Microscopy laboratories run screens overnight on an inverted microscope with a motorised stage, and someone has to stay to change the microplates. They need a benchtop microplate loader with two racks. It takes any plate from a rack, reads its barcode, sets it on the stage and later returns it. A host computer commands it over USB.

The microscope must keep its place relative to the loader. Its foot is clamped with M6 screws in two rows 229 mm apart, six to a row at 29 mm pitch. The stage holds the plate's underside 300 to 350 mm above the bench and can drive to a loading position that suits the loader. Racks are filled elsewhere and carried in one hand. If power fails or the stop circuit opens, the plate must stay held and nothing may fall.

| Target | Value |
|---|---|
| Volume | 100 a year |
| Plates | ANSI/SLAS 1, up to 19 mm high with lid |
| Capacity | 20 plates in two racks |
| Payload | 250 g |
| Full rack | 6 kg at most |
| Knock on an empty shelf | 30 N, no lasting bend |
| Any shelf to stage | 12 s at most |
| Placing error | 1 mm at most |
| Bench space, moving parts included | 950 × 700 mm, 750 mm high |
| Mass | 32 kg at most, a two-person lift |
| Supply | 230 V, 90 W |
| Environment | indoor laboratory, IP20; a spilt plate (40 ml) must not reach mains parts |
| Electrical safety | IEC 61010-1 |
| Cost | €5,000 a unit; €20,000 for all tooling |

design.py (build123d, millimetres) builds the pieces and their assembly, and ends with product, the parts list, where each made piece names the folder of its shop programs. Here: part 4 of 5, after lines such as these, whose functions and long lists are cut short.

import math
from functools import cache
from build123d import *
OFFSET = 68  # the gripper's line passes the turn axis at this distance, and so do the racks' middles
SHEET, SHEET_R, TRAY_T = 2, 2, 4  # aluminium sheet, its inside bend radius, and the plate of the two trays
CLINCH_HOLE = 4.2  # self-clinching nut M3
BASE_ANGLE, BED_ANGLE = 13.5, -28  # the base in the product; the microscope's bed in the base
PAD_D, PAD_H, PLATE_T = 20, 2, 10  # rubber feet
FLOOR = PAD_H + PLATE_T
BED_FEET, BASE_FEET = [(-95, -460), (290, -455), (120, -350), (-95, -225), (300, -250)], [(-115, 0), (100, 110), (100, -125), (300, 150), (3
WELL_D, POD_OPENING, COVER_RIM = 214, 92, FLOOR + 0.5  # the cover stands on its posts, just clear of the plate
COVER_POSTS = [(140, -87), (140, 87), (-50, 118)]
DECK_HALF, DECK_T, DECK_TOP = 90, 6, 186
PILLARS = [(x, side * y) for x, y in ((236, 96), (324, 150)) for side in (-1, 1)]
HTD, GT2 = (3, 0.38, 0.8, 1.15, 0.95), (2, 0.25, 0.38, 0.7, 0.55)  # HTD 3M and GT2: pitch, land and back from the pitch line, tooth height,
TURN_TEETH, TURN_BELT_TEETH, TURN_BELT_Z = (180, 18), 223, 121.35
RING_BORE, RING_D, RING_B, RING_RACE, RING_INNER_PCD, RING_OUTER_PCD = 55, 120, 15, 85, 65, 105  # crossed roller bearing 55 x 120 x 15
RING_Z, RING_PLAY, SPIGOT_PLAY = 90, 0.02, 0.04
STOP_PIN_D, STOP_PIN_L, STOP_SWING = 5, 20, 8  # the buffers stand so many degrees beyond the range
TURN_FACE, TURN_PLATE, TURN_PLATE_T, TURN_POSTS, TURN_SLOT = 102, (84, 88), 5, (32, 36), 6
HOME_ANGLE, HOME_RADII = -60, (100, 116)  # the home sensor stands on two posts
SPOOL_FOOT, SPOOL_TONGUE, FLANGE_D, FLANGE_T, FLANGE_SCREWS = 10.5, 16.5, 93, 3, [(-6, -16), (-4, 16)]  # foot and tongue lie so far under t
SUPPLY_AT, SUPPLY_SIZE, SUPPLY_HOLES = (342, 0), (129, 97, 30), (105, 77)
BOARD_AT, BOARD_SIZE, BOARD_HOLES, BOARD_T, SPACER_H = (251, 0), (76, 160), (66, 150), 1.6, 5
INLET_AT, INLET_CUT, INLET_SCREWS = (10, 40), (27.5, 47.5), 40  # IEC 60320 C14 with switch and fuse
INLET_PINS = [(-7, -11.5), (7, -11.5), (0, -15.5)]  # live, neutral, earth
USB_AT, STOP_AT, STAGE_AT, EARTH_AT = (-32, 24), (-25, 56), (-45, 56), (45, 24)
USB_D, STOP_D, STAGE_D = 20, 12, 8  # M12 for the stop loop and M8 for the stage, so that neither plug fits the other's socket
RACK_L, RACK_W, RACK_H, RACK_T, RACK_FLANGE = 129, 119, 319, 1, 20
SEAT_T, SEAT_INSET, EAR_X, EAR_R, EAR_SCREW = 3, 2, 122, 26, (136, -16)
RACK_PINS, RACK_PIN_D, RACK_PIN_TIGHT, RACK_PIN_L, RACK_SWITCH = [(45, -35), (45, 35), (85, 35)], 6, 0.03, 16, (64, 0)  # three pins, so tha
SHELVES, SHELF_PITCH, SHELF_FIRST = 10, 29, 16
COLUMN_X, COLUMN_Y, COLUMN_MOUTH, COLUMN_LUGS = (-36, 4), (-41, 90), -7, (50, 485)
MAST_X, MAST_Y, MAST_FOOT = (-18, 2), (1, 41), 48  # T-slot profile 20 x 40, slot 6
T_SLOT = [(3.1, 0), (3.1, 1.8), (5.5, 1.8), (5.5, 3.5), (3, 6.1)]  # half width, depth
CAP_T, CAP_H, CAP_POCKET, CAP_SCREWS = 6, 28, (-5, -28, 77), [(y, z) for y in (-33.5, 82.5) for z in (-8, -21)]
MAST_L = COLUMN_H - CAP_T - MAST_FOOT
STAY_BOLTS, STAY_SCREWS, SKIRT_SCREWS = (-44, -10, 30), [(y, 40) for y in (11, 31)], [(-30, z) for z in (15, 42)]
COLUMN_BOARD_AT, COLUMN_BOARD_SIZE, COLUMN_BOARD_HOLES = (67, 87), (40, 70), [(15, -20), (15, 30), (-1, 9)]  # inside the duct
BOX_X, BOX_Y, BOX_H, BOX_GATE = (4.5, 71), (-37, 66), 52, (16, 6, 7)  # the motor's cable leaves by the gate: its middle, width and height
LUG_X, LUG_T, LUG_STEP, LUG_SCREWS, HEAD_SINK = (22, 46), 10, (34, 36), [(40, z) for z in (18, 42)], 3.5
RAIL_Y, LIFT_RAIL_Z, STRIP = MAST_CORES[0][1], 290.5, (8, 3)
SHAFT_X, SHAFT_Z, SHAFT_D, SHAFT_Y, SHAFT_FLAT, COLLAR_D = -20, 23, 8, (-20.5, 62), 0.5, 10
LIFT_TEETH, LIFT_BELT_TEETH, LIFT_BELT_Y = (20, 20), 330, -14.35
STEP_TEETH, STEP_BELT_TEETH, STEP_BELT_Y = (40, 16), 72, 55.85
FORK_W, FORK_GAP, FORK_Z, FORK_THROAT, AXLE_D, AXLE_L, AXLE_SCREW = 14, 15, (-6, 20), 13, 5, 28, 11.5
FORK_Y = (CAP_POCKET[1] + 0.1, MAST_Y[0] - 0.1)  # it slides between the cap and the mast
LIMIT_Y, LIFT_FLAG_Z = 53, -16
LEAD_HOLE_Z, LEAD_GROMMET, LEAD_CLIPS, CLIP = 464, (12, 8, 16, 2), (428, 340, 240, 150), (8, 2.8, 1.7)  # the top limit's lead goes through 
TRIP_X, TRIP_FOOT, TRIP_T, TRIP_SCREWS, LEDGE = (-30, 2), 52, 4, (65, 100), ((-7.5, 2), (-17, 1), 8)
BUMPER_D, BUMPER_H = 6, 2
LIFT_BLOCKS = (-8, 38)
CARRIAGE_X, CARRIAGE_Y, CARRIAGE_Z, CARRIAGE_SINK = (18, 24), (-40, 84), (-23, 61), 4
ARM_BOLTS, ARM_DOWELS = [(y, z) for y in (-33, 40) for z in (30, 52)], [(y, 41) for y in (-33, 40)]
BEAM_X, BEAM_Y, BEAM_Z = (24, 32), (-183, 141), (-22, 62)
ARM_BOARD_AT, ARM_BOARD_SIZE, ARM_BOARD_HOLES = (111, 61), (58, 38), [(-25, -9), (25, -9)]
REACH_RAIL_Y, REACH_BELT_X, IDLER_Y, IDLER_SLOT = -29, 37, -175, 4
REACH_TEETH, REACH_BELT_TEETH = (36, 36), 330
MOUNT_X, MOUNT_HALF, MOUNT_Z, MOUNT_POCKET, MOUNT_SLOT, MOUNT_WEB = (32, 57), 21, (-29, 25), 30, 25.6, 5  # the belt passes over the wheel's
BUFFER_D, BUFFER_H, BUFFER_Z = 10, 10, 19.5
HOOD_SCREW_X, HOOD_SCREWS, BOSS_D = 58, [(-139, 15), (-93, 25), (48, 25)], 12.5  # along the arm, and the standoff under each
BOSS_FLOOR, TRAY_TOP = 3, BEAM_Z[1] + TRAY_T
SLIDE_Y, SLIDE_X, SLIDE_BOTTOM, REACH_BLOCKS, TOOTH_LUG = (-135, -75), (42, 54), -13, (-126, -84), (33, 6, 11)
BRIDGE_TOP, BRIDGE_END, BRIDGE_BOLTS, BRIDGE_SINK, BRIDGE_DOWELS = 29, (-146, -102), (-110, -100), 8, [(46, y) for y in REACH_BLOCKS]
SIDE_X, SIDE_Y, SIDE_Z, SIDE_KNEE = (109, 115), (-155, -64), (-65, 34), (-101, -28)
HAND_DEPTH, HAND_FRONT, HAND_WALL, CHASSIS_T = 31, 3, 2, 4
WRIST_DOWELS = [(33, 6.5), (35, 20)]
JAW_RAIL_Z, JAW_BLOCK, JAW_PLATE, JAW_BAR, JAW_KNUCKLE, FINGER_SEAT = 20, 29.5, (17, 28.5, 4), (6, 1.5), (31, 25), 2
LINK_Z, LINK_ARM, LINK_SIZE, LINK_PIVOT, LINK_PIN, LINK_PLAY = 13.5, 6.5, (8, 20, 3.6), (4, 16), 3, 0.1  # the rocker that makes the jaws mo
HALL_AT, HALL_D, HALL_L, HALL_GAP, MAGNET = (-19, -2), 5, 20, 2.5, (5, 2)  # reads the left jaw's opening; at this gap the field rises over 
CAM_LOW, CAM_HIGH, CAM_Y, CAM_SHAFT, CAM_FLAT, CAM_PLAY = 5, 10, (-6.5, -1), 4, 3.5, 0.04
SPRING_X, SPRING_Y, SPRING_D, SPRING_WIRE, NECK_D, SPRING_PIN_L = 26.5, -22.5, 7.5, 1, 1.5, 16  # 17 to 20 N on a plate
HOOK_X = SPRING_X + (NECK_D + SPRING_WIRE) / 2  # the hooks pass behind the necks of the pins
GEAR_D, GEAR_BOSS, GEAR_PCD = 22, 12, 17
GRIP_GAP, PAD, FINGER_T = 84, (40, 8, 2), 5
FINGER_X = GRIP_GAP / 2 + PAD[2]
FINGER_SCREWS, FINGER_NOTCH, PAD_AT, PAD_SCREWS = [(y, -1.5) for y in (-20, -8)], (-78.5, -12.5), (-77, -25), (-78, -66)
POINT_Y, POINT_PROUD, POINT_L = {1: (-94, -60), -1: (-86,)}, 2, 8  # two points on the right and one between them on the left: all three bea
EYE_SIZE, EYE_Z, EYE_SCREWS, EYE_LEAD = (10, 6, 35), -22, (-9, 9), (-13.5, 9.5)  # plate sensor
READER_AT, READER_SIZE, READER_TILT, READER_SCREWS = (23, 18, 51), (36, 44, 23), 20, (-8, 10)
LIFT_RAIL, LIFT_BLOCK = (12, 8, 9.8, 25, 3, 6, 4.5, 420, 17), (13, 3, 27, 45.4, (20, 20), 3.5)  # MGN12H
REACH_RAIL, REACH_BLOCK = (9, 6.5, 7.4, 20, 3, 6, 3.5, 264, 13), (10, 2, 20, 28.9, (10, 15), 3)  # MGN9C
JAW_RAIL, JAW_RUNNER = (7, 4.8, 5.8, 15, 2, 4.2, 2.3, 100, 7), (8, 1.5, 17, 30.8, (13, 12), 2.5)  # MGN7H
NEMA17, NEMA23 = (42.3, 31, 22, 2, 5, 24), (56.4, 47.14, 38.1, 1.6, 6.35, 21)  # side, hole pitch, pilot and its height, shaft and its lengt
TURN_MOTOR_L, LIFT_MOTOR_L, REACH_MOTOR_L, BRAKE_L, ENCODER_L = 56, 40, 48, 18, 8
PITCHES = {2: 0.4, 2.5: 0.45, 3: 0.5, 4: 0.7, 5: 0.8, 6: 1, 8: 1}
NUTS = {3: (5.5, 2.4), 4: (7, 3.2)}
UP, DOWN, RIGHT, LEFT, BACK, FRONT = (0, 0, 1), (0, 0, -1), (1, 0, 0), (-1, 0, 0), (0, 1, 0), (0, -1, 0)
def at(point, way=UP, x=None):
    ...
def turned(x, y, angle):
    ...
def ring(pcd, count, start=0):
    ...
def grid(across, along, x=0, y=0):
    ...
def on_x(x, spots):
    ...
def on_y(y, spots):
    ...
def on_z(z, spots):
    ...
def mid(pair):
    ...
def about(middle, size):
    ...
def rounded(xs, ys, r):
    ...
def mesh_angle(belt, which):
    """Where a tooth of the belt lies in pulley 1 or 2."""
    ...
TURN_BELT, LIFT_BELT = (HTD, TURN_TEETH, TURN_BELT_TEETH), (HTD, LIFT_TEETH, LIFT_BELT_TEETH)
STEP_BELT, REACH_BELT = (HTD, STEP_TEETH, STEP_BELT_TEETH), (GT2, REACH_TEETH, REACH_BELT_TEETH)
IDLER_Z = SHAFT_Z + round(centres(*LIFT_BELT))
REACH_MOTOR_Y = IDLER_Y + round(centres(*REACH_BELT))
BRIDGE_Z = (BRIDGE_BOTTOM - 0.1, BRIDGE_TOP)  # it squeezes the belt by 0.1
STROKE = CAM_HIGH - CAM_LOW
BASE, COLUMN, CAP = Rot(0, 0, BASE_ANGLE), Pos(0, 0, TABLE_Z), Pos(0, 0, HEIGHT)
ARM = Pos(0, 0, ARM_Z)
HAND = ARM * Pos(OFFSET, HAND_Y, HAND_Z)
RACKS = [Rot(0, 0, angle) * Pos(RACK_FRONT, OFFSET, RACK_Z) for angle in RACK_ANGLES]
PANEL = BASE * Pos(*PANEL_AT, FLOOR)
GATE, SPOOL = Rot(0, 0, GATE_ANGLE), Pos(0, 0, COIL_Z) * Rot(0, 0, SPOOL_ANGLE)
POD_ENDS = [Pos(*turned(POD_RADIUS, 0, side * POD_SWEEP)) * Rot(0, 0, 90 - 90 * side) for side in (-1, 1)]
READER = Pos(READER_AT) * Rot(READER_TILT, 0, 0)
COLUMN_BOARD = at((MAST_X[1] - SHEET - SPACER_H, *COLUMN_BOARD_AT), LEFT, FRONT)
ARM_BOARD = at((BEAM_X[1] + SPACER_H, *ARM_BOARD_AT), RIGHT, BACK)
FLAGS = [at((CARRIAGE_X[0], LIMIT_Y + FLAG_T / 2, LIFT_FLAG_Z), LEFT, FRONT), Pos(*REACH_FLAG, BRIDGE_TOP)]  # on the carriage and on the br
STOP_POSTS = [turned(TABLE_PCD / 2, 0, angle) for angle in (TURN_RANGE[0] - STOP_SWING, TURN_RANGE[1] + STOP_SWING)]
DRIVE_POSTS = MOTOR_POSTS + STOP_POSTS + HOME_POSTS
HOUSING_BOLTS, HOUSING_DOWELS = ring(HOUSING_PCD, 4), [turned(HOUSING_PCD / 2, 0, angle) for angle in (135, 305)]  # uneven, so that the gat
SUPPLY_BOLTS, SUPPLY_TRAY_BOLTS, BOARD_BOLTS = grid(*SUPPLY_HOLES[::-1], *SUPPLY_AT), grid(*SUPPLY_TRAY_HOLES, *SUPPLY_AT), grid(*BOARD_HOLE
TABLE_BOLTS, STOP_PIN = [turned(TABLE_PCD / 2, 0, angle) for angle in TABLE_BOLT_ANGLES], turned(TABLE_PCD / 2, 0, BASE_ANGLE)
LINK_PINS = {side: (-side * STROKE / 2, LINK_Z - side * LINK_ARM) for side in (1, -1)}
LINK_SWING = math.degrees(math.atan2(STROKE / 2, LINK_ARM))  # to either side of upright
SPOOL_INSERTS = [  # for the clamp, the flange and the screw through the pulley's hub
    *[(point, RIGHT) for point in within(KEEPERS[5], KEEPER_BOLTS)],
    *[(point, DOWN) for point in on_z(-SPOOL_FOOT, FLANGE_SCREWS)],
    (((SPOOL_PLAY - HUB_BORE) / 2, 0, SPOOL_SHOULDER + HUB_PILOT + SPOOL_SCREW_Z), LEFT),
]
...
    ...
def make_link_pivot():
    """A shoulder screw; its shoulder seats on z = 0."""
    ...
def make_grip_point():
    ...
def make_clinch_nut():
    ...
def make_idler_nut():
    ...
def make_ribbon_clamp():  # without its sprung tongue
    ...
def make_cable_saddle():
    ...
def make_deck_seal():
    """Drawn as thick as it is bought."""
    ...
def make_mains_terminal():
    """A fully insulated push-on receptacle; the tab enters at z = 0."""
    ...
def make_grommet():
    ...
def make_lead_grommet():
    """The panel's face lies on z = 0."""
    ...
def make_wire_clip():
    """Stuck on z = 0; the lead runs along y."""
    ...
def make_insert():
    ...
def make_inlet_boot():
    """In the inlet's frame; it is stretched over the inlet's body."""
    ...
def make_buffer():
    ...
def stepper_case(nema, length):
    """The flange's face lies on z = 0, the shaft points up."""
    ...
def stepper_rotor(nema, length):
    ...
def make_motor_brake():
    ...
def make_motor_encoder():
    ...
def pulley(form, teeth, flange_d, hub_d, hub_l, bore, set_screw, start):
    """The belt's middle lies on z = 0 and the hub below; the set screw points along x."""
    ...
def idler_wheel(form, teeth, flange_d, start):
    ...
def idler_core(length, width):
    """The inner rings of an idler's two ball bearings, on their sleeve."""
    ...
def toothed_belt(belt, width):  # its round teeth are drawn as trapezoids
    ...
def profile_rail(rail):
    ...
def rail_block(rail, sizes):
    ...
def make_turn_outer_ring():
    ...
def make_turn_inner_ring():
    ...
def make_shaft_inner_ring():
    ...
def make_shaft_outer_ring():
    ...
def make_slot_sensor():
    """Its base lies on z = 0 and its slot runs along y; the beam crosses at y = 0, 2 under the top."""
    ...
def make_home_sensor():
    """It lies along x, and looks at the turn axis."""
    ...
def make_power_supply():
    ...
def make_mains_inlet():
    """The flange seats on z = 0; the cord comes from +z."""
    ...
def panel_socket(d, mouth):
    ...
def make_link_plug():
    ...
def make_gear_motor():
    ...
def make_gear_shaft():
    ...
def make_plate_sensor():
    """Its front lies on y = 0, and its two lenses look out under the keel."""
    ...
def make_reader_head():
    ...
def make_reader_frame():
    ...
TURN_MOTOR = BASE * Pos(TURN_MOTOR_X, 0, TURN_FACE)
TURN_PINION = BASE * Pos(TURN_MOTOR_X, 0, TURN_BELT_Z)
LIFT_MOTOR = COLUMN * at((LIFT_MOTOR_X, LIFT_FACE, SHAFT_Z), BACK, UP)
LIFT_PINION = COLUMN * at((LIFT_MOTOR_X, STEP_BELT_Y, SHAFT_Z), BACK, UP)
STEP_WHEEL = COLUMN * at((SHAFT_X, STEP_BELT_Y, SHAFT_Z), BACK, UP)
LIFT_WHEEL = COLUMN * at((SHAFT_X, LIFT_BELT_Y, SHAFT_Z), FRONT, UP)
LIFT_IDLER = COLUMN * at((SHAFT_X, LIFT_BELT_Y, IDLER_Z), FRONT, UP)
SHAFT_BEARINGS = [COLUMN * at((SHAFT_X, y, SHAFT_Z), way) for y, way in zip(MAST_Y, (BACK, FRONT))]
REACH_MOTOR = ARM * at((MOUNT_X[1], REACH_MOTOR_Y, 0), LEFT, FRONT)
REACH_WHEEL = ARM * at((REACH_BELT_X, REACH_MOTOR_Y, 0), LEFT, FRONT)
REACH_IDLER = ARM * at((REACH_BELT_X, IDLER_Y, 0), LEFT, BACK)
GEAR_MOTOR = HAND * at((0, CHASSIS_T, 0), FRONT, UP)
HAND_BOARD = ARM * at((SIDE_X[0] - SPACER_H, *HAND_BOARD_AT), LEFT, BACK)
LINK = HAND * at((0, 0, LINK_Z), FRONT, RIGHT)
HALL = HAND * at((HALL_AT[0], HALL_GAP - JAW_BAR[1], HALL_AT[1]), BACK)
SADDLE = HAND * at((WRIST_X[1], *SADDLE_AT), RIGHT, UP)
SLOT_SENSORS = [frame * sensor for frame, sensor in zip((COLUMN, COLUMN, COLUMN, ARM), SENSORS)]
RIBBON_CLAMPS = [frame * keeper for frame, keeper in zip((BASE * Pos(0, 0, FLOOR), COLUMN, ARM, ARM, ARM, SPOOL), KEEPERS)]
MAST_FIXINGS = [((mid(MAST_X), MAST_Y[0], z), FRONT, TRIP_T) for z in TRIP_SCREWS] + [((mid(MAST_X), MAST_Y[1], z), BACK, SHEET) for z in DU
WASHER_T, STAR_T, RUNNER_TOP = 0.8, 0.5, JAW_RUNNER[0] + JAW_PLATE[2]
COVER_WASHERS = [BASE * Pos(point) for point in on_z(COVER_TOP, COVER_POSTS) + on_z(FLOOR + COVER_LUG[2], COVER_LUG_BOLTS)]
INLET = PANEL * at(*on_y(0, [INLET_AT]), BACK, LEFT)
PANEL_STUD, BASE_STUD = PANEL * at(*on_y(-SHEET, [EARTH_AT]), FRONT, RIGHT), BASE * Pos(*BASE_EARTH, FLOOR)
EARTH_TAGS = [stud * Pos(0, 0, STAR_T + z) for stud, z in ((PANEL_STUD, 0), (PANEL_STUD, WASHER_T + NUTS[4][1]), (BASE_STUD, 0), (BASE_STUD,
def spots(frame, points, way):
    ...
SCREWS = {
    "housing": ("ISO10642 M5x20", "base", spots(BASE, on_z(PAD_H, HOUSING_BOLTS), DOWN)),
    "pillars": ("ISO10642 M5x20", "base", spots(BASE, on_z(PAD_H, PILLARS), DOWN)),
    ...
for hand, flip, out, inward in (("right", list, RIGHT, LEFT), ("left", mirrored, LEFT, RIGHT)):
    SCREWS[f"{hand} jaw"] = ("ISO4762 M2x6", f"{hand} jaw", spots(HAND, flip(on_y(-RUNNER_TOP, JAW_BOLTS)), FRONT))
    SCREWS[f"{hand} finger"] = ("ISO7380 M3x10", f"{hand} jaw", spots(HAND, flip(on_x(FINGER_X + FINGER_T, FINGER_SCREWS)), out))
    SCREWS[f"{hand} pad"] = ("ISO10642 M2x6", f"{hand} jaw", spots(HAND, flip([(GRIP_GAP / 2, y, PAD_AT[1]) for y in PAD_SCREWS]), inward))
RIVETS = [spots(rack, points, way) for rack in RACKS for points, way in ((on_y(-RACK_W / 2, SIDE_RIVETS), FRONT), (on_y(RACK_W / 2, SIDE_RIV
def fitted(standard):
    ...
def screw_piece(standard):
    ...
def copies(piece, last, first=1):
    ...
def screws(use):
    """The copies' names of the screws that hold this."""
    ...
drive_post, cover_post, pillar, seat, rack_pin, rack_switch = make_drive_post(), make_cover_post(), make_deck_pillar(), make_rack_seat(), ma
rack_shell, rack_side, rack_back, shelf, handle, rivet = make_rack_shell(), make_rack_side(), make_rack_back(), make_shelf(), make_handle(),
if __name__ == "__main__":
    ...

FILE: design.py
    slot_sensor, flag, ribbon_clamp, slot_nut, buffer = make_slot_sensor(), make_flag(), make_ribbon_clamp(), make_slot_nut(), make_buffer()
    outer_ring, inner_ring, encoder = make_shaft_outer_ring(), make_shaft_inner_ring(), make_motor_encoder()
    lift_block, reach_block, jaw_block = rail_block(LIFT_RAIL, LIFT_BLOCK), rail_block(REACH_RAIL, REACH_BLOCK), rail_block(JAW_RAIL, JAW_RUNNER)
    finger, pad, spring_pin = make_finger(), make_finger_pad(), make_spring_pin()
    grip_point, clinch_nut, mains_terminal = make_grip_point(), make_clinch_nut(), make_mains_terminal()
    cover_lug, insert, wire_clip = make_cover_lug(), make_insert(), make_wire_clip()
    feet = BASE_FEET + [turned(x, y, BED_ANGLE) for x, y in BED_FEET]
    spacers = (spots(BASE, on_z(FLOOR, BOARD_BOLTS), UP) + spots(ARM, on_x(SIDE_X[0], HAND_BOARD_BOLTS), LEFT)
               + spots(ARM * ARM_BOARD, on_z(-SPACER_H, ARM_BOARD_HOLES), UP))
    assembly = Compound(children=[
        BASE * Pos(0, 0, PAD_H) * make_base_plate(),  # Base plate-1
        *[BASE * Pos(x, y, PAD_H) * rubber_foot(PAD_D, PAD_H) for x, y in feet],  # Rubber foot
        BASE * Pos(0, 0, COVER_RIM) * make_base_cover(),  # Base cover-1
        *[BASE * Pos(0, 0, FLOOR) * end * cover_lug for end in POD_ENDS],  # Cover lug
        *[place * sleeve(4.3, 9, WASHER_T) for place in COVER_WASHERS],  # Cover washer
        *[BASE * Pos(x, y, FLOOR) * drive_post for x, y in DRIVE_POSTS],  # Drive post
        *[BASE * Pos(x, y, FLOOR) * cover_post for x, y in COVER_POSTS],  # Cover post
        *[BASE * Pos(x, y, FLOOR) * pillar for x, y in PILLARS],  # Deck pillar
        BASE * Pos(0, 0, DECK_TOP - DECK_T) * make_rack_deck(),  # Rack deck-1
        BASE * Pos(0, 0, DECK_TOP - DECK_T) * make_deck_seal(),  # Deck seal-1
        *[rack * Pos(0, 0, -SEAT_T) * seat for rack in RACKS],  # Rack seat
        *[rack * Pos(x, y, -SEAT_T - DECK_T) * rack_pin for rack in RACKS for x, y in RACK_PINS],  # Rack pin
        *[rack * Pos(*RACK_SWITCH, -SEAT_T - DECK_T) * rack_switch for rack in RACKS],  # Rack switch
        *[rack * rack_shell for rack in RACKS],  # Rack shell
        *[rack * rack_side for rack in RACKS],  # Rack side
        *[rack * rack_back for rack in RACKS],  # Rack back
        *[rack * Pos(0, 0, SHELF_FIRST + k * SHELF_PITCH) * shelf for rack in RACKS for k in range(SHELVES)],  # Shelf
        *[rack * Pos(RACK_L / 2, 0, RACK_H) * handle for rack in RACKS],  # Handle
        *[place * rivet for row in RIVETS for place in row],  # Rivet
        BASE * Pos(*SUPPLY_AT, FLOOR) * make_supply_tray(),  # Supply tray-1
        BASE * Pos(*SUPPLY_AT, FLOOR + TRAY_T) * Rot(0, 0, 90) * make_power_supply(),  # Power supply-1
        BASE * Pos(*BOARD_AT, FLOOR + SPACER_H) * make_controller_board(),  # Controller board-1
        *[place * sleeve(3.2, 6, SPACER_H) for place in spacers],  # Board spacer
        *[place * ribbon_clamp for place in RIBBON_CLAMPS],  # Ribbon clamp
        PANEL * make_rear_panel(),  # Rear panel-1
        INLET * make_mains_inlet(),  # Mains inlet-1
        *[INLET * Pos(x, y, -24.5) * mains_terminal for x, y in INLET_PINS],  # Mains terminal
        INLET * make_inlet_boot(),  # Inlet boot-1
        PANEL * at(*on_y(0, [USB_AT]), BACK, LEFT) * panel_socket(USB_D, rounded((-4.3, 4.3), (-4, 4), 1)),  # USB socket-1
        PANEL * at(*on_y(-SHEET, [USB_AT]), FRONT) * nut(USB_D, 24, 4),  # USB socket nut-1
        PANEL * at(*on_y(0, [STOP_AT]), BACK) * panel_socket(STOP_D, Circle(4).face()),  # Stop socket-1
        PANEL * at(*on_y(-SHEET, [STOP_AT]), FRONT) * nut(STOP_D, 15, 3),  # Stop socket nut-1
        PANEL * at(*on_y(0, [STAGE_AT]), BACK) * panel_socket(STAGE_D, Circle(2.7).face()),  # Stage socket-1
        PANEL * at(*on_y(-SHEET, [STAGE_AT]), FRONT) * nut(STAGE_D, 10, 2.5),  # Stage socket nut-1
        PANEL * at(*on_y(2, [STOP_AT]), BACK) * make_link_plug(),  # Stop link-1
        *[place * nut(3, *NUTS[3]) for place in spots(PANEL, on_y(-SHEET, [(x, INLET_AT[1]) for x in about(INLET_AT[0], INLET_SCREWS)]), FRONT)],  # Nut M3
        *[tag * Pos(0, 0, WASHER_T) * nut(4, *NUTS[4]) for tag in EARTH_TAGS[:2]],  # Nut M4
        CAP * at((SHAFT_X, LIFT_BELT_Y, -CAP_T), DOWN) * nut(4, *NUTS[4]),  # Tension lock nut-1
        *[tag * sleeve(4.3, 9, WASHER_T) for tag in EARTH_TAGS],  # Earth tag
        *[stud * sleeve(4.3, 8, STAR_T) for stud in (PANEL_STUD, BASE_STUD)],  # Toothed washer
        BASE * Pos(0, 0, FLOOR) * make_turn_housing(),  # Turn housing-1
        *[BASE * Pos(x, y, PAD_H + 1) * dowel(5, 16) for x, y in HOUSING_DOWELS],  # Dowel 5x16
        BASE * Pos(0, 0, RING_Z) * Rot(0, 0, 22.5) * make_turn_outer_ring(),  # Turn bearing outer ring-1
        Pos(0, 0, RING_Z) * make_turn_inner_ring(),  # Turn bearing inner ring-1
        Pos(0, 0, RING_Z + RING_B) * make_turn_pulley(),  # Turn pulley-1
        SPOOL * make_cable_spool(),  # Cable spool-1
        SPOOL * Pos(0, 0, -SPOOL_FOOT) * make_spool_flange(),  # Spool flange-1
        *[SPOOL * at(point, way) * insert for point, way in SPOOL_INSERTS],  # Insert M3
        Pos(*STOP_PIN, RING_Z + RING_B) * dowel(STOP_PIN_D, STOP_PIN_L),  # Stop pin-1
        *[place * buffer for place in spots(BASE, on_z(TURN_FACE, STOP_POSTS), UP) + spots(ARM, [(BEAM_X[1], BUFFER_Y, BUFFER_Z)], RIGHT)],  # Buffer
        BASE * Pos(0, 0, TURN_FACE) * Rot(0, 0, HOME_ANGLE) * make_home_sensor(),  # Turn home sensor-1
        TURN_MOTOR * make_turn_motor_plate(),  # Turn motor plate-1
        TURN_MOTOR * stepper_case(NEMA23, TURN_MOTOR_L),  # Turn motor-1
        TURN_MOTOR * stepper_rotor(NEMA23, TURN_MOTOR_L),  # Turn rotor-1
        TURN_MOTOR * Pos(0, 0, -TURN_MOTOR_L) * encoder,  # Turn encoder-1
        TURN_PINION * pulley(HTD, TURN_TEETH[1], 21, 14, 7, NEMA23[4], 3, mesh_angle(TURN_BELT, 2)),  # Turn pinion-1
        BASE * Pos(0, 0, TURN_BELT_Z) * toothed_belt(TURN_BELT, 9),  # Turn belt-1
        COLUMN * make_turntable(),  # Turntable-1
        COLUMN * make_column_foot(),  # Column foot-1
        COLUMN * make_column_stay(),  # Column stay-1
        COLUMN * Pos(mid(MAST_X), mid(MAST_Y), MAST_FOOT) * make_mast(),  # Mast-1
        COLUMN * at((MAST_X[1] - T_SLOT[1][1], RAIL_Y, LIFT_RAIL_Z), RIGHT, UP) * make_nut_strip(),  # Nut strip-1
        COLUMN * at((MAST_X[1], RAIL_Y, LIFT_RAIL_Z), RIGHT, UP) * profile_rail(LIFT_RAIL),  # Lift rail-1
        *[COLUMN * at(p, way, UP) * Pos(0, 0, -T_SLOT[1][1]) * slot_nut for p, way, _ in MAST_FIXINGS],  # Slot nut
        *[COLUMN * at(p, way) * Pos(0, 0, t) * sleeve(4.3, 9, WASHER_T) for p, way, t in MAST_FIXINGS],  # Washer M4
        CAP * make_column_cap(),  # Column cap-1
        COLUMN * make_column_cover(),  # Column cover-1
        COLUMN * make_duct_panel(),  # Duct panel-1
        COLUMN * at((MAST_X[1], LIMIT_Y, LEAD_HOLE_Z), RIGHT) * make_lead_grommet(),  # Lead grommet-1
        *[COLUMN * at((MAST_X[1] - SHEET, LIMIT_Y, z), LEFT, BACK) * wire_clip for z in LEAD_CLIPS],  # Wire clip
        *[place * sleeve(3, CLINCH_HOLE, SHEET + SPACER_H) for place in spots(COLUMN * COLUMN_BOARD, on_z(-SHEET - SPACER_H, COLUMN_BOARD_HOLES), UP)],  # Clinch standoff
        COLUMN * COLUMN_BOARD * make_column_board(),  # Column board-1
        *[place * clinch_nut for place in spots(COLUMN, on_x(COLUMN_X[0] + SHEET, SKIRT_SCREWS), RIGHT) + spots(COLUMN, on_y(BOX_Y[0] + SHEET, LUG_SCREWS), BACK)],  # Clinch nut
        COLUMN * make_trip_bracket(),  # Trip bracket-1
        COLUMN * make_motor_box(),  # Motor box-1
        COLUMN * make_box_lug(),  # Box lug-1
        COLUMN * make_lift_motor_plate(),  # Lift motor plate-1
        LIFT_MOTOR * stepper_case(NEMA17, LIFT_MOTOR_L),  # Lift motor-1
        LIFT_MOTOR * stepper_rotor(NEMA17, LIFT_MOTOR_L),  # Lift rotor-1
        LIFT_MOTOR * Pos(0, 0, -LIFT_MOTOR_L) * make_motor_brake(),  # Lift brake-1
        LIFT_MOTOR * Pos(0, 0, -LIFT_MOTOR_L - BRAKE_L) * Rot(0, 0, -90) * encoder,  # Lift encoder-1
        LIFT_PINION * pulley(HTD, STEP_TEETH[1], 18, 12, 7, NEMA17[4], 3, mesh_angle(STEP_BELT, 2) + 90),  # Lift pinion-1
        COLUMN * at((SHAFT_X, STEP_BELT_Y, SHAFT_Z), BACK, RIGHT) * toothed_belt(STEP_BELT, 9),  # Step belt-1
        STEP_WHEEL * pulley(HTD, STEP_TEETH[0], 42, 28, 7.5, SHAFT_D, 5, mesh_angle(STEP_BELT, 1) + 90),  # Step wheel-1
        COLUMN * at((SHAFT_X, 0, SHAFT_Z), BACK, UP) * make_drive_shaft(),  # Drive shaft-1
        *[place * outer_ring for place in SHAFT_BEARINGS],  # Shaft bearing outer ring
        *[place * inner_ring for place in SHAFT_BEARINGS],  # Shaft bearing inner ring
        COLUMN * at((SHAFT_X, MAST_Y[1], SHAFT_Z), BACK) * sleeve(SHAFT_D + 0.05, COLLAR_D, 1),  # Shim ring-1
        LIFT_WHEEL * pulley(HTD, LIFT_TEETH[0], 23, 14, 7.5, SHAFT_D, 3, mesh_angle(LIFT_BELT, 1)),  # Lift wheel-1
        LIFT_WHEEL * toothed_belt(LIFT_BELT, 9),  # Lift belt-1
        LIFT_IDLER * idler_wheel(HTD, LIFT_TEETH[1], 23, mesh_angle(LIFT_BELT, 2)),  # Lift idler-1
        LIFT_IDLER * idler_core(FORK_GAP, 12.7),  # Lift idler core-1
        COLUMN * at((SHAFT_X, mid(FORK_Y) - AXLE_L / 2, IDLER_Z), BACK) * dowel(AXLE_D, AXLE_L),  # Idler axle-1
        COLUMN * Pos(SHAFT_X, LIFT_BELT_Y, IDLER_Z) * make_idler_fork(),  # Idler fork-1
        *[place * slot_sensor for place in SLOT_SENSORS],  # Slot sensor
        *[ARM * place * flag for place in FLAGS],  # Flag
        COLUMN * at((mid(LEDGE[0]), mid(LEDGE[1]) - 2, LEDGE_TOP), DOWN) * rubber_foot(BUMPER_D, BUMPER_H),  # Bumper-1
        CAP * Pos(mid((CAP_POCKET[0], COLUMN_X[1])), LIFT_BELT_Y, -CAP_H) * rubber_foot(BUMPER_D, BUMPER_H),  # Bumper-2
        ARM * at((REACH_BELT_X, REACH_MOTOR_Y - MOUNT_HALF, BUFFER_Z), BACK) * rubber_foot(BUMPER_D, BUMPER_H),  # Bumper-3
        *[ARM * at((MAST_X[1], RAIL_Y, z), RIGHT, UP) * lift_block for z in LIFT_BLOCKS],  # Lift block
        ARM * make_carriage(),  # Carriage-1
        ARM * make_belt_block(),  # Belt block-1
        ARM * make_belt_jaw(),  # Belt jaw-1
        ARM * make_cable_tab(),  # Cable tab-1
        *[place * dowel(4, 12) for place in spots(ARM, on_x(CARRIAGE_X[0], ARM_DOWELS), RIGHT) + spots(ARM, on_z(BRIDGE_Z[0] - 5, BRIDGE_DOWELS), UP)],  # Dowel 4x12
        ARM * make_arm_beam(),  # Arm beam-1
        ARM * ARM_BOARD * make_arm_board(),  # Arm board-1
        ARM * at((BEAM_X[1], REACH_RAIL_Y, 0), RIGHT, BACK) * profile_rail(REACH_RAIL),  # Reach rail-1
        ARM * make_reach_motor_mount(),  # Reach motor mount-1
        REACH_MOTOR * stepper_case(NEMA17, REACH_MOTOR_L),  # Reach motor-1
        REACH_MOTOR * stepper_rotor(NEMA17, REACH_MOTOR_L),  # Reach rotor-1
        REACH_MOTOR * Pos(0, 0, -REACH_MOTOR_L) * Rot(0, 0, 90) * encoder,  # Reach encoder-1
        REACH_WHEEL * pulley(GT2, REACH_TEETH[1], 26, 18, 7, NEMA17[4], 3, mesh_angle(REACH_BELT, 2)),  # Reach wheel-1
        REACH_IDLER * toothed_belt(REACH_BELT, 6),  # Reach belt-1
        REACH_IDLER * idler_wheel(GT2, REACH_TEETH[0], 26, mesh_angle(REACH_BELT, 1)),  # Reach idler-1
        REACH_IDLER * idler_core(2 * (REACH_BELT_X - BEAM_X[1]), 9),  # Reach idler core-1
        ARM * at((BEAM_X[0], IDLER_Y, 0), LEFT) * make_idler_nut(),  # Idler nut-1
        ARM * make_hood_tray(),  # Hood tray-1
        *[ARM * Pos(HOOD_SCREW_X, y, TRAY_TOP) * standoff(length) for y, length in HOOD_SCREWS[:1]],  # Short standoff
        *[ARM * Pos(HOOD_SCREW_X, y, TRAY_TOP) * standoff(length) for y, length in HOOD_SCREWS[1:]],  # Long standoff
        ARM * Pos(OFFSET, 0, 0) * make_hood(),  # Hood-1
        *[ARM * at((BEAM_X[1], y, 0), RIGHT, BACK) * reach_block for y in REACH_BLOCKS],  # Reach block
        ARM * make_slide_block(),  # Slide block-1
        ARM * make_bridge(),  # Bridge-1
        ARM * make_side_plate(),  # Side plate-1
        HAND_BOARD * make_gripper_board(),  # Gripper board-1
        HAND * make_wrist_block(),  # Wrist block-1
        SADDLE * make_cable_saddle(),  # Cable saddle-1
        *[place * dowel(3, 8) for place in spots(HAND, on_y(0, WRIST_DOWELS), BACK) + spots(HAND, on_y(-JAW_RUNNER[0], LINK_PINS.values()), FRONT)],  # Dowel 3x8
        HAND * make_gripper_chassis(),  # Gripper chassis-1
        HAND * at((EYE_LEAD[0], CHASSIS_T, EYE_LEAD[1]), BACK) * make_grommet(),  # Grommet-1
        HAND * make_gripper_cover(),  # Gripper cover-1
        HAND * at((0, 0, JAW_RAIL_Z), FRONT, RIGHT) * profile_rail(JAW_RAIL),  # Jaw rail-1
        *[HAND * at((side * JAW_BLOCK, 0, JAW_RAIL_Z), FRONT, RIGHT) * jaw_block for side in (1, -1)],  # Jaw block
        HAND * make_right_jaw(),  # Right jaw-1
        HAND * make_left_jaw(),  # Left jaw-1
        LINK * Pos(0, 0, mid((RUNNER_TOP, LINK_PIVOT[1])) - LINK_SIZE[2] / 2) * Rot(0, 0, -LINK_SWING) * make_jaw_link(),  # Jaw link-1
        LINK * make_link_pivot(),  # Link pivot-1
        HAND * at((HALL_AT[0] + STROKE, -JAW_BAR[1], HALL_AT[1]), FRONT) * dowel(*MAGNET),  # Jaw magnet-1
        HALL * dowel(HALL_D, HALL_L),  # Jaw sensor-1
        HAND * at(*on_y(CHASSIS_T, [HALL_AT]), BACK) * nut(HALL_D, 7, 2.5),  # Jaw sensor nut-1
        *[HAND * Pos(x, 0, 0) * finger for x in (FINGER_X, -FINGER_X - FINGER_T)],  # Finger
        *[HAND * at((side * FINGER_X, *PAD_AT), (-side, 0, 0), BACK) * pad for side in (1, -1)],  # Finger pad
        *[HAND * at((side * SPRING_X, -JAW_RUNNER[0], JAW_RAIL_Z), FRONT) * spring_pin for side in (1, -1)],  # Spring pin
        *[HAND * at((side * (GRIP_GAP / 2 - POINT_PROUD + POINT_L), y, PAD_AT[1]), (side, 0, 0)) * grip_point for side, ys in POINT_Y.items() for y in ys],  # Grip point
        HAND * at((-HOOK_X, SPRING_Y, JAW_RAIL_Z), RIGHT, UP) * make_jaw_spring(),  # Jaw spring-1
        GEAR_MOTOR * make_gear_motor(),  # Grip motor-1
        GEAR_MOTOR * make_gear_shaft(),  # Grip motor shaft-1
        HAND * at((0, CAM_Y[1], 0), FRONT, RIGHT) * make_cam(),  # Cam-1
        HAND * at((0, CAM_Y[0], 0), FRONT) * sleeve(CAM_SHAFT - 0.06, 9, 0.8),  # Push-on ring-1
        HAND * Pos(0, HAND_FRONT - HAND_DEPTH, 0) * make_plate_sensor(),  # Plate sensor-1
        HAND * make_reader_bracket(),  # Reader bracket-1
        HAND * READER * make_reader_head(),  # Reader head-1
        HAND * READER * make_reader_frame(),  # Reader frame-1
        *fitted("ISO4762 M2x6"),  # Cap screw M2x6
        *fitted("ISO4762 M3x8"),  # Cap screw M3x8
        *fitted("ISO4762 M3x10"),  # Cap screw M3x10
        *fitted("ISO4762 M3x12"),  # Cap screw M3x12
        *fitted("ISO4762 M3x20"),  # Cap screw M3x20
        *fitted("ISO4762 M3x35"),  # Cap screw M3x35
        *fitted("ISO4762 M4x8"),  # Cap screw M4x8
        *fitted("ISO4762 M4x10"),  # Cap screw M4x10
        *fitted("ISO4762 M4x16"),  # Cap screw M4x16
        *fitted("ISO4762 M4x20"),  # Cap screw M4x20
        *fitted("ISO4762 M5x10"),  # Cap screw M5x10
        *fitted("ISO4762 M5x20"),  # Cap screw M5x20
        *fitted("ISO4762 M5x25"),  # Cap screw M5x25
        *fitted("ISO7380 M3x6"),  # Button screw M3x6
        *fitted("ISO7380 M3x8"),  # Button screw M3x8
        *fitted("ISO7380 M3x10"),  # Button screw M3x10
        *fitted("ISO7380 M4x8"),  # Button screw M4x8
        *fitted("ISO7380 M4x10"),  # Button screw M4x10
        *fitted("ISO7380 M4x12"),  # Button screw M4x12
        *fitted("ISO7380 M4x14"),  # Button screw M4x14
        *fitted("ISO7380 M4x16"),  # Button screw M4x16
        *fitted("ISO10642 M2x6"),  # Countersunk screw M2x6
        *fitted("ISO10642 M2.5x8"),  # Countersunk screw M2.5x8
        *fitted("ISO10642 M3x6"),  # Countersunk screw M3x6
        *fitted("ISO10642 M3x8"),  # Countersunk screw M3x8
        *fitted("ISO10642 M3x12"),  # Countersunk screw M3x12
        *fitted("ISO10642 M3x16"),  # Countersunk screw M3x16
        *fitted("ISO10642 M3x25"),  # Countersunk screw M3x25
        *fitted("ISO10642 M4x14"),  # Countersunk screw M4x14
        *fitted("ISO10642 M4x16"),  # Countersunk screw M4x16
        *fitted("ISO10642 M4x18"),  # Countersunk screw M4x18
        *fitted("ISO10642 M4x20"),  # Countersunk screw M4x20
        *fitted("ISO10642 M5x20"),  # Countersunk screw M5x20
        *fitted("ISO10642 M5x70"),  # Countersunk screw M5x70
        *fitted("ISO4026 M3x3"),  # Set screw M3x3
        *fitted("ISO4026 M3x4"),  # Set screw M3x4
        *fitted("ISO4026 M3x6"),  # Set screw M3x6
        *fitted("ISO4026 M5x10"),  # Set screw M5x10
    ])

    BLACK, SATIN, BRIGHT = "#1c1c1e anodised aluminium", "#2b2b2d paint", "aluminium"
    AL, AL_SHEET, SS = "aluminium 6061-T6", "aluminium 5052-H32", "stainless steel 304"

    MADE = [
        (AL, SATIN, ["Base plate"]),
        (AL, BLACK, ["Rack deck", "Turntable", "Column foot", "Column stay", "Column cap", "Trip bracket", "Box lug", "Lift motor plate", "Idler fork", "Carriage", "Belt block", "Belt jaw", "Arm beam", "Reach motor mount",
                     "Slide block", "Bridge", "Side plate", "Wrist block", "Gripper chassis", "Gripper cover", "Right jaw", "Left jaw", "Finger"]),
        (AL, BRIGHT, ["Drive post", "Cover post", "Deck pillar", "Turn housing", "Turn pulley", "Turn motor plate"]),
        (AL_SHEET, BRIGHT, ["Supply tray", "Rear panel"]),
        (AL_SHEET, BLACK, ["Column cover", "Duct panel", "Motor box", "Cable tab", "Hood tray", "Reader bracket"]),
        ("aluminium 6063-T6", BRIGHT, ["Mast", "Handle"]),
        (SS, "stainless steel", ["Rack shell", "Rack side", "Rack back", "Shelf", "Finger pad", "Jaw spring", "Flag"]),
        ("stainless steel 303", "stainless steel", ["Rack pin", "Drive shaft"]),
        ("mild steel S235", "zinc steel", ["Nut strip"]),
        ("phosphor bronze", "bronze", ["Cam"]),
        ("acetal (POM)", "black plastic", ["Rack seat", "Spool flange", "Jaw link"]),
        ("PA12", "white plastic", ["Cable spool"]),
        ("ABS V0", "#2b2b2d plastic", ["Base cover", "Cover lug"]),
        ("ABS", "#2b2b2d plastic", ["Hood"]),
        ("FR4", "green plastic", ["Controller board", "Arm board", "Gripper board"]),
        ("FR4", "black plastic", ["Column board"]),
    ]

    def unit(name, material, finish, grams, **more):
        return {"bought": name, "material": material, "finish": finish, "grams": grams, **more}

    def threads(m, points, way, depth, male=False, pitch=None):
        return [{"male": male, "d": m, "pitch": pitch or PITCHES[m], "from": p, "to": tuple(Vector(p) - Vector(way) * depth)} for p in points]

    def bought_pulley(name, bore, grams, hub_d, m, z):
        return unit(f"flanged toothed pulley {name}, bore {bore}", "aluminium", BRIGHT, grams, threads=threads(m, [(hub_d / 2, 0, z)], RIGHT, (hub_d - bore) / 2))

    def guide(piece, name, rail, sizes, grams):
        tapped_holes = threads(rail[4], on_z(sizes[0], grid(*sizes[4])), UP, sizes[5])
        return {f"{piece} rail": unit(name, "bearing steel", "ground steel", grams[0]), f"{piece} block": unit(name, "bearing steel", "ground steel", grams[1], threads=tapped_holes)}

    TURN_STEPPER = "stepper motor NEMA 23 x 56, 1.2 N m, 2 A, with 1000-line encoder"
    LIFT_STEPPER = "stepper motor NEMA 17 x 40, 0.42 N m, 1.5 A, with 24 V power-off brake 0.4 N m and 1000-line encoder"
    REACH_STEPPER = "stepper motor NEMA 17 x 48, 0.55 N m, 2 A, with 1000-line encoder"
    GRIP_MOTOR = "planetary gear motor 22 mm, 24 V, 90 rpm, 0.25 N m, with encoder"
    TURN_BEARING, CODE_READER = "bolted crossed roller bearing 55 x 120 x 15, static 29.5 kN", "2D barcode reader 5 V, serial"
    NEMA17_THREADS = threads(3, on_z(0, grid(NEMA17[1], NEMA17[1])), UP, 4.5)
    BOUGHT = {
        **{screw_piece(kind): {"bought": kind, "finish": "stainless steel" if " M2x" in kind or kind == SCREWS["deck"][0] else "blackened steel"} for kind, _, _ in SCREWS.values()},
        **{f"Nut M{m}": {"bought": f"ISO4032 M{m}"} for m in NUTS},
        **{piece: {"bought": f"ISO2338 {size}"} for piece, size in (("Dowel 5x16", "5x16"), ("Dowel 4x12", "4x12"), ("Stop pin", "5x20"), ("Idler axle", "5x28"), ("Dowel 3x8", "3x8"))},
        "Rivet": {"bought": "RIVET 3x2", "finish": "stainless steel", "material": SS},
        "Tension lock nut": {"bought": "ISO4032 M4"},
        "Idler nut": {"bought": "ISO7040 M5"},
        "Clinch nut": {"bought": "CLINCH M3"},
        "Clinch standoff": {"bought": "STANDOFF M3x7"},
        "Jaw magnet": {"bought": "MAGNET 5x2"},
        "Toothed washer": unit("toothed lock washer DIN 6798 A, M4", "spring steel", "zinc steel", 0.1),  # drawn flat
        "Push-on ring": unit("push-on retaining ring for a 4 mm shaft", "spring steel", "blackened steel", 0.2),  # drawn flat
        "Grip point": unit("pointed set screw M3 x 8, hardened", "hardened stainless steel 420", "stainless steel", 0.3, threads=threads(3, [(0, 0, 0)], UP, 6.5, True)),
        "Ribbon clamp": unit("flat cable clamp with sprung tongue, for 16 ways, screwed", "pa66", "black plastic", 0.6),
        "Cable saddle": unit("cable saddle for 3 mm, two screws", "pa66", "black plastic", 0.3),
        "Deck seal": unit("self-adhesive sealing strip 3 x 5, closed-cell EPDM sponge, butted and bonded", "foam", "black rubber", 2),
        "Link pivot": unit("shoulder screw 4 x 16, thread M3 x 4", "stainless steel 303", "stainless steel", 2.6, threads=threads(3, [(0, 0, 0)], UP, CHASSIS_T, True)),
        "Mains terminal": unit("fully insulated push-on receptacle 4.8", "pa66", "#2456b0 plastic", 0.8),
        "Inlet boot": unit("insulating boot for an IEC inlet with switch and fuse, soft PVC, V0", "TPE", "black rubber", 20),
        "Lead grommet": unit("rubber grommet for a 12 mm hole, 12 x 8, 2 mm panel", "rubber", "black rubber", 0.95, flexible=True),
        "Wire clip": unit("self-adhesive wire clip 8 x 8, for a lead of 1.6", "pa66", "black plastic", 0.1),
        "Insert M3": {"bought": "INSERT M3x4"},
        "Washer M4": {"bought": "ISO7089 M4"},
        "Cover washer": {"bought": "ISO7089 M4", "finish": "blackened steel"},
        "Rubber foot": {"bought": "FOOT 20x2"},
        "Bumper": {"bought": "FOOT 6x2"},
        "Buffer": unit("stop pin 10 x 10, steel core in a rubber sleeve, stud M4", "rubber", "black rubber", 4, threads=threads(4, [(0, 0, 0)], UP, 8, True)),  # core and sleeve drawn as one
        "Slot nut": unit("T-slot nut, slot 6, M4", "steel", "zinc steel", 2.5, threads=threads(4, [(0, 0, 0)], UP, 3.5)),
        **{piece: unit(f"brass pillar M4, male and female, 7 across flats, {length} long", "brass", "nickel", 0.3 * length, threads=threads(4, [(0, 0, length)], UP, 9) + threads(4, [(0, 0, 0)], UP, 5, True))
           for piece, (_, length) in zip(("Short standoff", "Long standoff"), HOOD_SCREWS)},
        "Board spacer": unit("aluminium spacer 3.2 x 6 x 5", "aluminium", BRIGHT, 0.3),
        "Shim ring": unit("shim ring 8 x 10 x 1", "steel", "steel", 0.2),
        "Spring pin": unit("grooved pin with neck for a spring's eye, DIN 1469, 3 x 16", "steel", "steel", 0.8),
        "Grommet": unit("cable grommet for a 4 mm hole, bore 2.2", "rubber", "black rubber", 0.1),
        "Earth tag": unit("ring terminal M4, bare", "copper", "tin", 0.35),  # drawn without its barrel
        "Power supply": unit("enclosed power supply 24 V 108 W, 4.5 A, 129 x 97 x 30", "aluminium", BRIGHT, 340, threads=threads(3, on_z(0, grid(*SUPPLY_HOLES)), DOWN, 3)),
        "Mains inlet": unit("IEC appliance inlet with switch and fuse, C14, 10 A, screwed", "pa6", "black plastic", 30),
        "USB socket": unit("USB type B panel socket M20", "pa6", "black plastic", 12, threads=threads(USB_D, [(0, 0, 0)], UP, 16, True, 1)),
        "USB socket nut": unit("panel nut M20 x 1", "pa6", "black plastic", 1, threads=threads(USB_D, [(0, 0, 4)], UP, 4, pitch=1)),
        "Stop socket": unit("circular panel socket M12, 4 poles, 5 A", "brass", "nickel", 9, threads=threads(STOP_D, [(0, 0, 0)], UP, 16, True, 1)),
        "Stop socket nut": unit("panel nut M12 x 1", "brass", "nickel", 2, threads=threads(STOP_D, [(0, 0, 3)], UP, 3, pitch=1)),
        "Stage socket": unit("circular panel socket M8, 4 poles, 3 A", "brass", "nickel", 5, threads=threads(STAGE_D, [(0, 0, 0)], UP, 16, True, 0.5)),
        "Stage socket nut": unit("panel nut M8 x 0.5", "brass", "nickel", 0.8, threads=threads(STAGE_D, [(0, 0, 2.5)], UP, 2.5, pitch=0.5)),
        "Stop link": unit("circular link plug, 4 poles, 5 A", "pa6", "black plastic", 5),
        "Rack switch": unit("sealed plunger switch M8 x 1, IP67, 24 V 0.1 A", "stainless steel 303", "stainless steel", 9, threads=threads(8, [(0, 0, DECK_T + 1)], UP, DECK_T + 1, True)),
        "Turn home sensor": unit("inductive proximity sensor 10 x 8 x 44, 24 V, NPN open collector", "pbt", "black plastic", 8),
        "Plate sensor": unit("reflective photo sensor 10 x 6 x 35, 5 V, NPN", "pbt", "black plastic", 3, threads=threads(2, [(0, 0, z) for z in EYE_SCREWS], FRONT, 4)),
        "Slot sensor": unit("slotted photo sensor, L form, slot 6, 5 V, NPN, repeats to 0.01", "pbt", "black plastic", 1.6),
        "Jaw sensor": unit("linear Hall sensor in a barrel M5 x 0.5, 5 V, analogue", "brass", "nickel", 2, threads=threads(HALL_D, [(0, 0, HALL_L)], UP, HALL_L, True, 0.5)),
        "Jaw sensor nut": unit("lock nut M5 x 0.5", "brass", "nickel", 0.5, threads=threads(HALL_D, [(0, 0, 2.5)], UP, 2.5, pitch=0.5)),
        "Reader head": unit(CODE_READER, "aluminium", "#222224 paint", 40, threads=threads(3, [(-READER_SIZE[0] / 2, y, 0) for y in READER_SCREWS], LEFT, 5)),
        "Reader frame": unit(CODE_READER, "aluminium", "#c4161c paint", 6),
        "Turn bearing outer ring": unit(TURN_BEARING, "bearing steel", "ground steel", 631),
        "Turn bearing inner ring": unit(TURN_BEARING, "bearing steel", "ground steel", 369, threads=threads(5, on_z(RING_B, ring(RING_INNER_PCD, 8)), UP, RING_B)),
        **{f"Shaft bearing {side} ring": unit("flanged ball bearing F688-2Z, 8 x 16 x 5", "bearing steel", "ground steel", grams) for side, grams in (("outer", 3), ("inner", 1.5))},
        "Turn motor": unit(TURN_STEPPER, "laminated steel", "black paint", 590),
        "Turn rotor": unit(TURN_STEPPER, "steel", "ground steel", 120),
        "Turn encoder": unit(TURN_STEPPER, "pbt", "black plastic", 15),
        "Lift motor": unit(LIFT_STEPPER, "laminated steel", "black paint", 235, threads=NEMA17_THREADS),
        "Lift rotor": unit(LIFT_STEPPER, "steel", "ground steel", 50),
        "Lift brake": unit(LIFT_STEPPER, "steel", "zinc steel", 130),
        "Lift encoder": unit(LIFT_STEPPER, "pbt", "black plastic", 15),
        "Reach motor": unit(REACH_STEPPER, "laminated steel", "black paint", 300, threads=NEMA17_THREADS),
        "Reach rotor": unit(REACH_STEPPER, "steel", "ground steel", 70),
        "Reach encoder": unit(REACH_STEPPER, "pbt", "black plastic", 15),
        "Grip motor": unit(GRIP_MOTOR, "steel", "blackened steel", 85, threads=threads(2.5, on_z(0, ring(GEAR_PCD, 4, 45)), UP, 4.6)),
        "Grip motor shaft": unit(GRIP_MOTOR, "steel", "ground steel", 3),
        "Turn pinion": bought_pulley("HTD 3M, 18 teeth, 9 mm belt", 6.35, 9, 14, 3, -9.85),
        "Lift pinion": bought_pulley("HTD 3M, 16 teeth, 9 mm belt", 5, 7, 12, 3, -9.85),
        "Step wheel": bought_pulley("HTD 3M, 40 teeth, 9 mm belt", 8, 47, 28, 5, -10.1),
        "Lift wheel": bought_pulley("HTD 3M, 20 teeth, 9 mm belt", 8, 10, 14, 3, -10.1),
        "Reach wheel": bought_pulley("GT2, 36 teeth, 6 mm belt", 5, 14, 18, 3, -8),
        **{piece: unit("toothed idler HTD 3M, 20 teeth, on two ball bearings, bore 5", material, BRIGHT, grams) for piece, material, grams in (("Lift idler", "aluminium", 7), ("Lift idler core", "bearing steel", 5))},
        **{piece: unit("toothed idler GT2, 36 teeth, on two ball bearings, bore 5", material, "blackened steel", grams) for piece, material, grams in (("Reach idler", "aluminium", 9), ("Reach idler core", "bearing steel", 3))},
        "Turn belt": unit("timing belt HTD 3M, 9 wide, endless, 669 long", "rubber", "black rubber", 13, flexible=True),
        "Step belt": unit("timing belt HTD 3M, 9 wide, endless, 216 long", "rubber", "black rubber", 4, flexible=True),
        "Lift belt": unit("timing belt HTD 3M, polyurethane with steel cords, 9 wide, endless, 990 long", "TPU", "#b9b088 plastic", 22, flexible=True),
        "Reach belt": unit("timing belt GT2, polyurethane with steel cords, 6 wide, endless, 660 long", "TPU", "#b9b088 plastic", 6, flexible=True),
        **guide("Lift", "profile rail 12, 420 long, holes at 25, with two long blocks, 3.72 kN", LIFT_RAIL, LIFT_BLOCK, (273, 54)),
        **guide("Reach", "profile rail 9, 264 long, with two blocks, 1.86 kN", REACH_RAIL, REACH_BLOCK, (100, 16)),
        **guide("Jaw", "profile rail 7, 100 long, with two long blocks, 1.37 kN", JAW_RAIL, JAW_RUNNER, (22, 15)),
    }

    def one(*pieces):
        return [f"{piece}-1" for piece in pieces]

    BODIES = {
        "base": one("Base plate"),
        "turn rotor": one("Turn rotor", "Turn pinion"),
        "column": one("Turntable", "Turn bearing inner ring", "Turn pulley", "Cable spool", "Spool flange", "Stop pin", "Column foot", "Column stay", "Mast", "Nut strip", "Lift rail", "Column cap", "Column cover", "Duct panel", "Trip bracket",
                      "Motor box", "Box lug", "Lift motor plate", "Lift motor", "Lift brake", "Lift encoder", "Step belt", "Lift belt", "Lift idler core", "Idler axle", "Idler fork", "Tension lock nut", "Column board", "Lead grommet")
        + copies("Clinch nut", 4) + copies("Slot nut", 5) + copies("Washer M4", 5) + copies("Shaft bearing outer ring", 2) + copies("Slot sensor", 3) + copies("Clinch standoff", 3) + copies("Bumper", 2)
        + copies("Insert M3", len(SPOOL_INSERTS)) + copies("Wire clip", len(LEAD_CLIPS)) + ["Ribbon clamp-2", "Ribbon clamp-6"],
        "lift rotor": one("Lift rotor", "Lift pinion"),
        "lift shaft": one("Drive shaft", "Step wheel", "Lift wheel", "Shim ring") + copies("Shaft bearing inner ring", 2),
        "lift idler": one("Lift idler"),
        "arm": one("Arm beam", "Carriage", "Belt block", "Belt jaw", "Cable tab", "Flag", "Arm board", "Reach rail", "Reach motor mount", "Reach motor", "Reach encoder", "Reach belt", "Reach idler core", "Idler nut", "Hood tray", "Hood", "Short standoff")
        + copies("Long standoff", 2) + copies("Lift block", 2) + copies("Dowel 4x12", 2) + ["Buffer-3", "Bumper-3", "Slot sensor-4"] + copies("Ribbon clamp", 4, 3) + copies("Board spacer", 8, 7),
        "reach rotor": one("Reach rotor", "Reach wheel"),
        "reach idler": one("Reach idler"),
        "slide": one("Slide block", "Bridge", "Side plate", "Gripper board", "Wrist block", "Gripper chassis", "Grommet", "Gripper cover", "Jaw rail", "Grip motor", "Plate sensor", "Reader bracket", "Reader head", "Reader frame", "Jaw spring",
                     "Link pivot", "Jaw sensor", "Jaw sensor nut", "Cable saddle")
        + copies("Reach block", 2) + copies("Board spacer", 6, 5) + copies("Dowel 4x12", 4, 3) + copies("Dowel 3x8", 2) + ["Flag-2", "Ribbon clamp-5"],
        "cam": one("Grip motor shaft", "Cam", "Push-on ring"),
        "right jaw": one("Right jaw", "Jaw block", "Finger", "Finger pad", "Spring pin") + copies("Grip point", 2) + ["Dowel 3x8-3"],
        "left jaw": ["Left jaw-1", "Jaw block-2", "Finger-2", "Finger pad-2", "Spring pin-2", "Grip point-3", "Dowel 3x8-4", "Jaw magnet-1"],
        "jaw link": one("Jaw link"),
    }
    for use, (_, body, _) in SCREWS.items():
        BODIES[body] += screws(use)

    def place(frame, *point):
        return tuple((frame * Pos(*point)).position)

    def heading(frame, way):
        return tuple((frame * Pos(way)).position - frame.position)

    def put(names, way=UP, travel=40):
        return {"put": [names] if isinstance(names, str) else names, "from": way, "travel": travel}

    def tighten(use):
        kind, _, places = SCREWS[use]
        return put(screws(use), heading(places[0], UP), screw_size(kind)[2] + 12)

    def group(name, first, *steps):
        return {"group": name, "steps": [{"put": [first] if isinstance(first, str) else first}, *steps]}

    def wind(name):
        return {"put": [name], "in_place": "wound"}

    def screwed(name, use):
        """A small part, put on from where its screws come."""
        return [put(name, heading(SCREWS[use][2][0], UP), 15), tighten(use)]

    def rack_steps(k):
        rack, rows = RACKS[k - 1], RIVETS[3 * k - 3 : 3 * k]
        first = (k - 1) * sum(map(len, rows)) + 1
        riveting = []
        for row in rows:
            riveting.append(put(copies("Rivet", first + len(row) - 1, first), heading(row[0], UP), 10))
            first += len(row)
        front = heading(rack, LEFT)
        return [group(f"rack {k}", f"Rack shell-{k}", put(f"Handle-{k}"), tighten(f"handle {k}"), put(f"Rack side-{k}", heading(rack, BACK)), put(f"Rack back-{k}", front, 140),
                      put(copies("Shelf", SHELVES * k, SHELVES * (k - 1) + 1), front, 140), *riveting), put(f"@rack {k}", UP, 20)]

    def finger_steps(hand, k, out, points):
        return [group(f"{hand} finger", f"Finger-{k}", put(f"Finger pad-{k}", tuple(-Vector(out)), 10), tighten(f"{hand} pad"), put(points, out, 15)),
                put(f"@{hand} finger", out, 20), tighten(f"{hand} finger")]

    OUT, IN = heading(BASE, BACK), heading(BASE, FRONT)
    ORDER = [
        {"put": one("Base plate")},
        put(copies("Rubber foot", len(feet)), DOWN, 10), put(copies("Dowel 5x16", 2)),
        put(copies("Drive post", len(DRIVE_POSTS)) + copies("Cover post", len(COVER_POSTS))), tighten("posts"), put(copies("Deck pillar", len(PILLARS))), tighten("pillars"),
        group("supply", "Supply tray-1", put("Power supply-1"), tighten("supply")), put("@supply"), tighten("supply tray"),
        put("Toothed washer-2"), put("Earth tag-3"), put("Earth tag-4"), tighten("base earth"), put(copies("Board spacer", 4)), put("Controller board-1"), tighten("controller"),
        group("rear panel", "Rear panel-1", put(one("Mains inlet", "USB socket", "Stop socket", "Stage socket"), OUT), tighten("inlet"), tighten("earth"),
              put(one("USB socket nut", "Stop socket nut", "Stage socket nut", "Toothed washer") + copies("Nut M3", 2) + copies("Mains terminal", 3), IN),
              put("Earth tag-1", IN), put("Nut M4-1", IN), put("Earth tag-2", IN), put("Nut M4-2", IN), put("Inlet boot-1", IN, 50)),
        put("@rear panel"), tighten("panel"),
        put(copies("Buffer", 2)), *screwed("Turn home sensor-1", "home sensor"),
        # The three ribbons are clamped to the spool and wound on the bench. Their upper tails go first through the pulley's empty bore, and the spool follows from below, through the housing's bore of 90
        group("spool", "Cable spool-1", *[put(f"Insert M3-{k + 1}", heading(SPOOL, way), 10) for k, (_, way) in enumerate(SPOOL_INSERTS)],
              *screwed("Ribbon clamp-6", "spool clamp"), *screwed("Spool flange-1", "spool flange")),
        group("turn pulley", "Turn pulley-1", put("Stop pin-1", DOWN)),
        group("turn joint", "Turn housing-1", put(one("Turn bearing outer ring", "Turn bearing inner ring")), tighten("outer ring"), put("@turn pulley"), tighten("inner ring"),
              put("@spool", DOWN, 110), tighten("spool"), *screwed("Ribbon clamp-1", "gate clamp")),
        put("@turn joint", UP, 110), tighten("housing"),
        group("turn motor", "Turn motor plate-1", put(one("Turn motor", "Turn rotor", "Turn encoder"), DOWN), tighten("turn motor"), put("Turn pinion-1"), tighten("turn pinion")),
        put("@turn motor", UP, 100), tighten("turn plate"), wind("Turn belt-1"),
        group("lift drive", "Column foot-1", put(one("Shaft bearing outer ring", "Shaft bearing inner ring"), FRONT), put(["Shaft bearing outer ring-2", "Shaft bearing inner ring-2"], BACK),
              put("Drive shaft-1", FRONT, 70), put("Shim ring-1", BACK), put("Step wheel-1", BACK), tighten("step wheel"), put("Lift wheel-1", FRONT), tighten("lift wheel")),
        group("duct panel", "Duct panel-1", put(copies("Clinch standoff", 3), RIGHT, 10), *screwed("Slot sensor-2", "low limit"), *screwed("Slot sensor-3", "top limit"),
              put("Lead grommet-1", RIGHT, 10), put(copies("Wire clip", len(LEAD_CLIPS)), LEFT, 10)),
        group("mast", "Mast-1", put(one("Nut strip") + copies("Slot nut", 5), UP, MAST_L), put("Lift rail-1", RIGHT), tighten("lift rail"), put(copies("Lift block", 2), UP, 160),
              put("Trip bracket-1", FRONT), put(copies("Washer M4", 2), FRONT), tighten("trip bracket"), put("Bumper-1"), *screwed("Slot sensor-1", "lift home"),
              put("@duct panel", BACK), put(copies("Washer M4", 5, 3), BACK), tighten("duct"), *screwed("Column board-1", "column board"), *screwed("Ribbon clamp-2", "duct clamp")),
        group("lift motor", "Lift motor plate-1", put(one("Lift motor", "Lift rotor", "Lift brake", "Lift encoder"), FRONT), tighten("lift motor"), put("Lift pinion-1", BACK), tighten("lift pinion")),
        group("cap", "Column cap-1", put("Bumper-2", DOWN), tighten("tension"), put("Tension lock nut-1", DOWN), put("Idler fork-1", DOWN)),
        group("carriage", "Carriage-1", put(copies("Dowel 4x12", 2), RIGHT), *screwed("Flag-1", "lift flag"), *screwed("Cable tab-1", "cable tab"), *screwed("Ribbon clamp-3", "tab clamp")),
        group("column cover", "Column cover-1", put(copies("Clinch nut", 2), RIGHT, 10)), group("motor box", "Motor box-1", put(copies("Clinch nut", 4, 3), BACK, 10)),
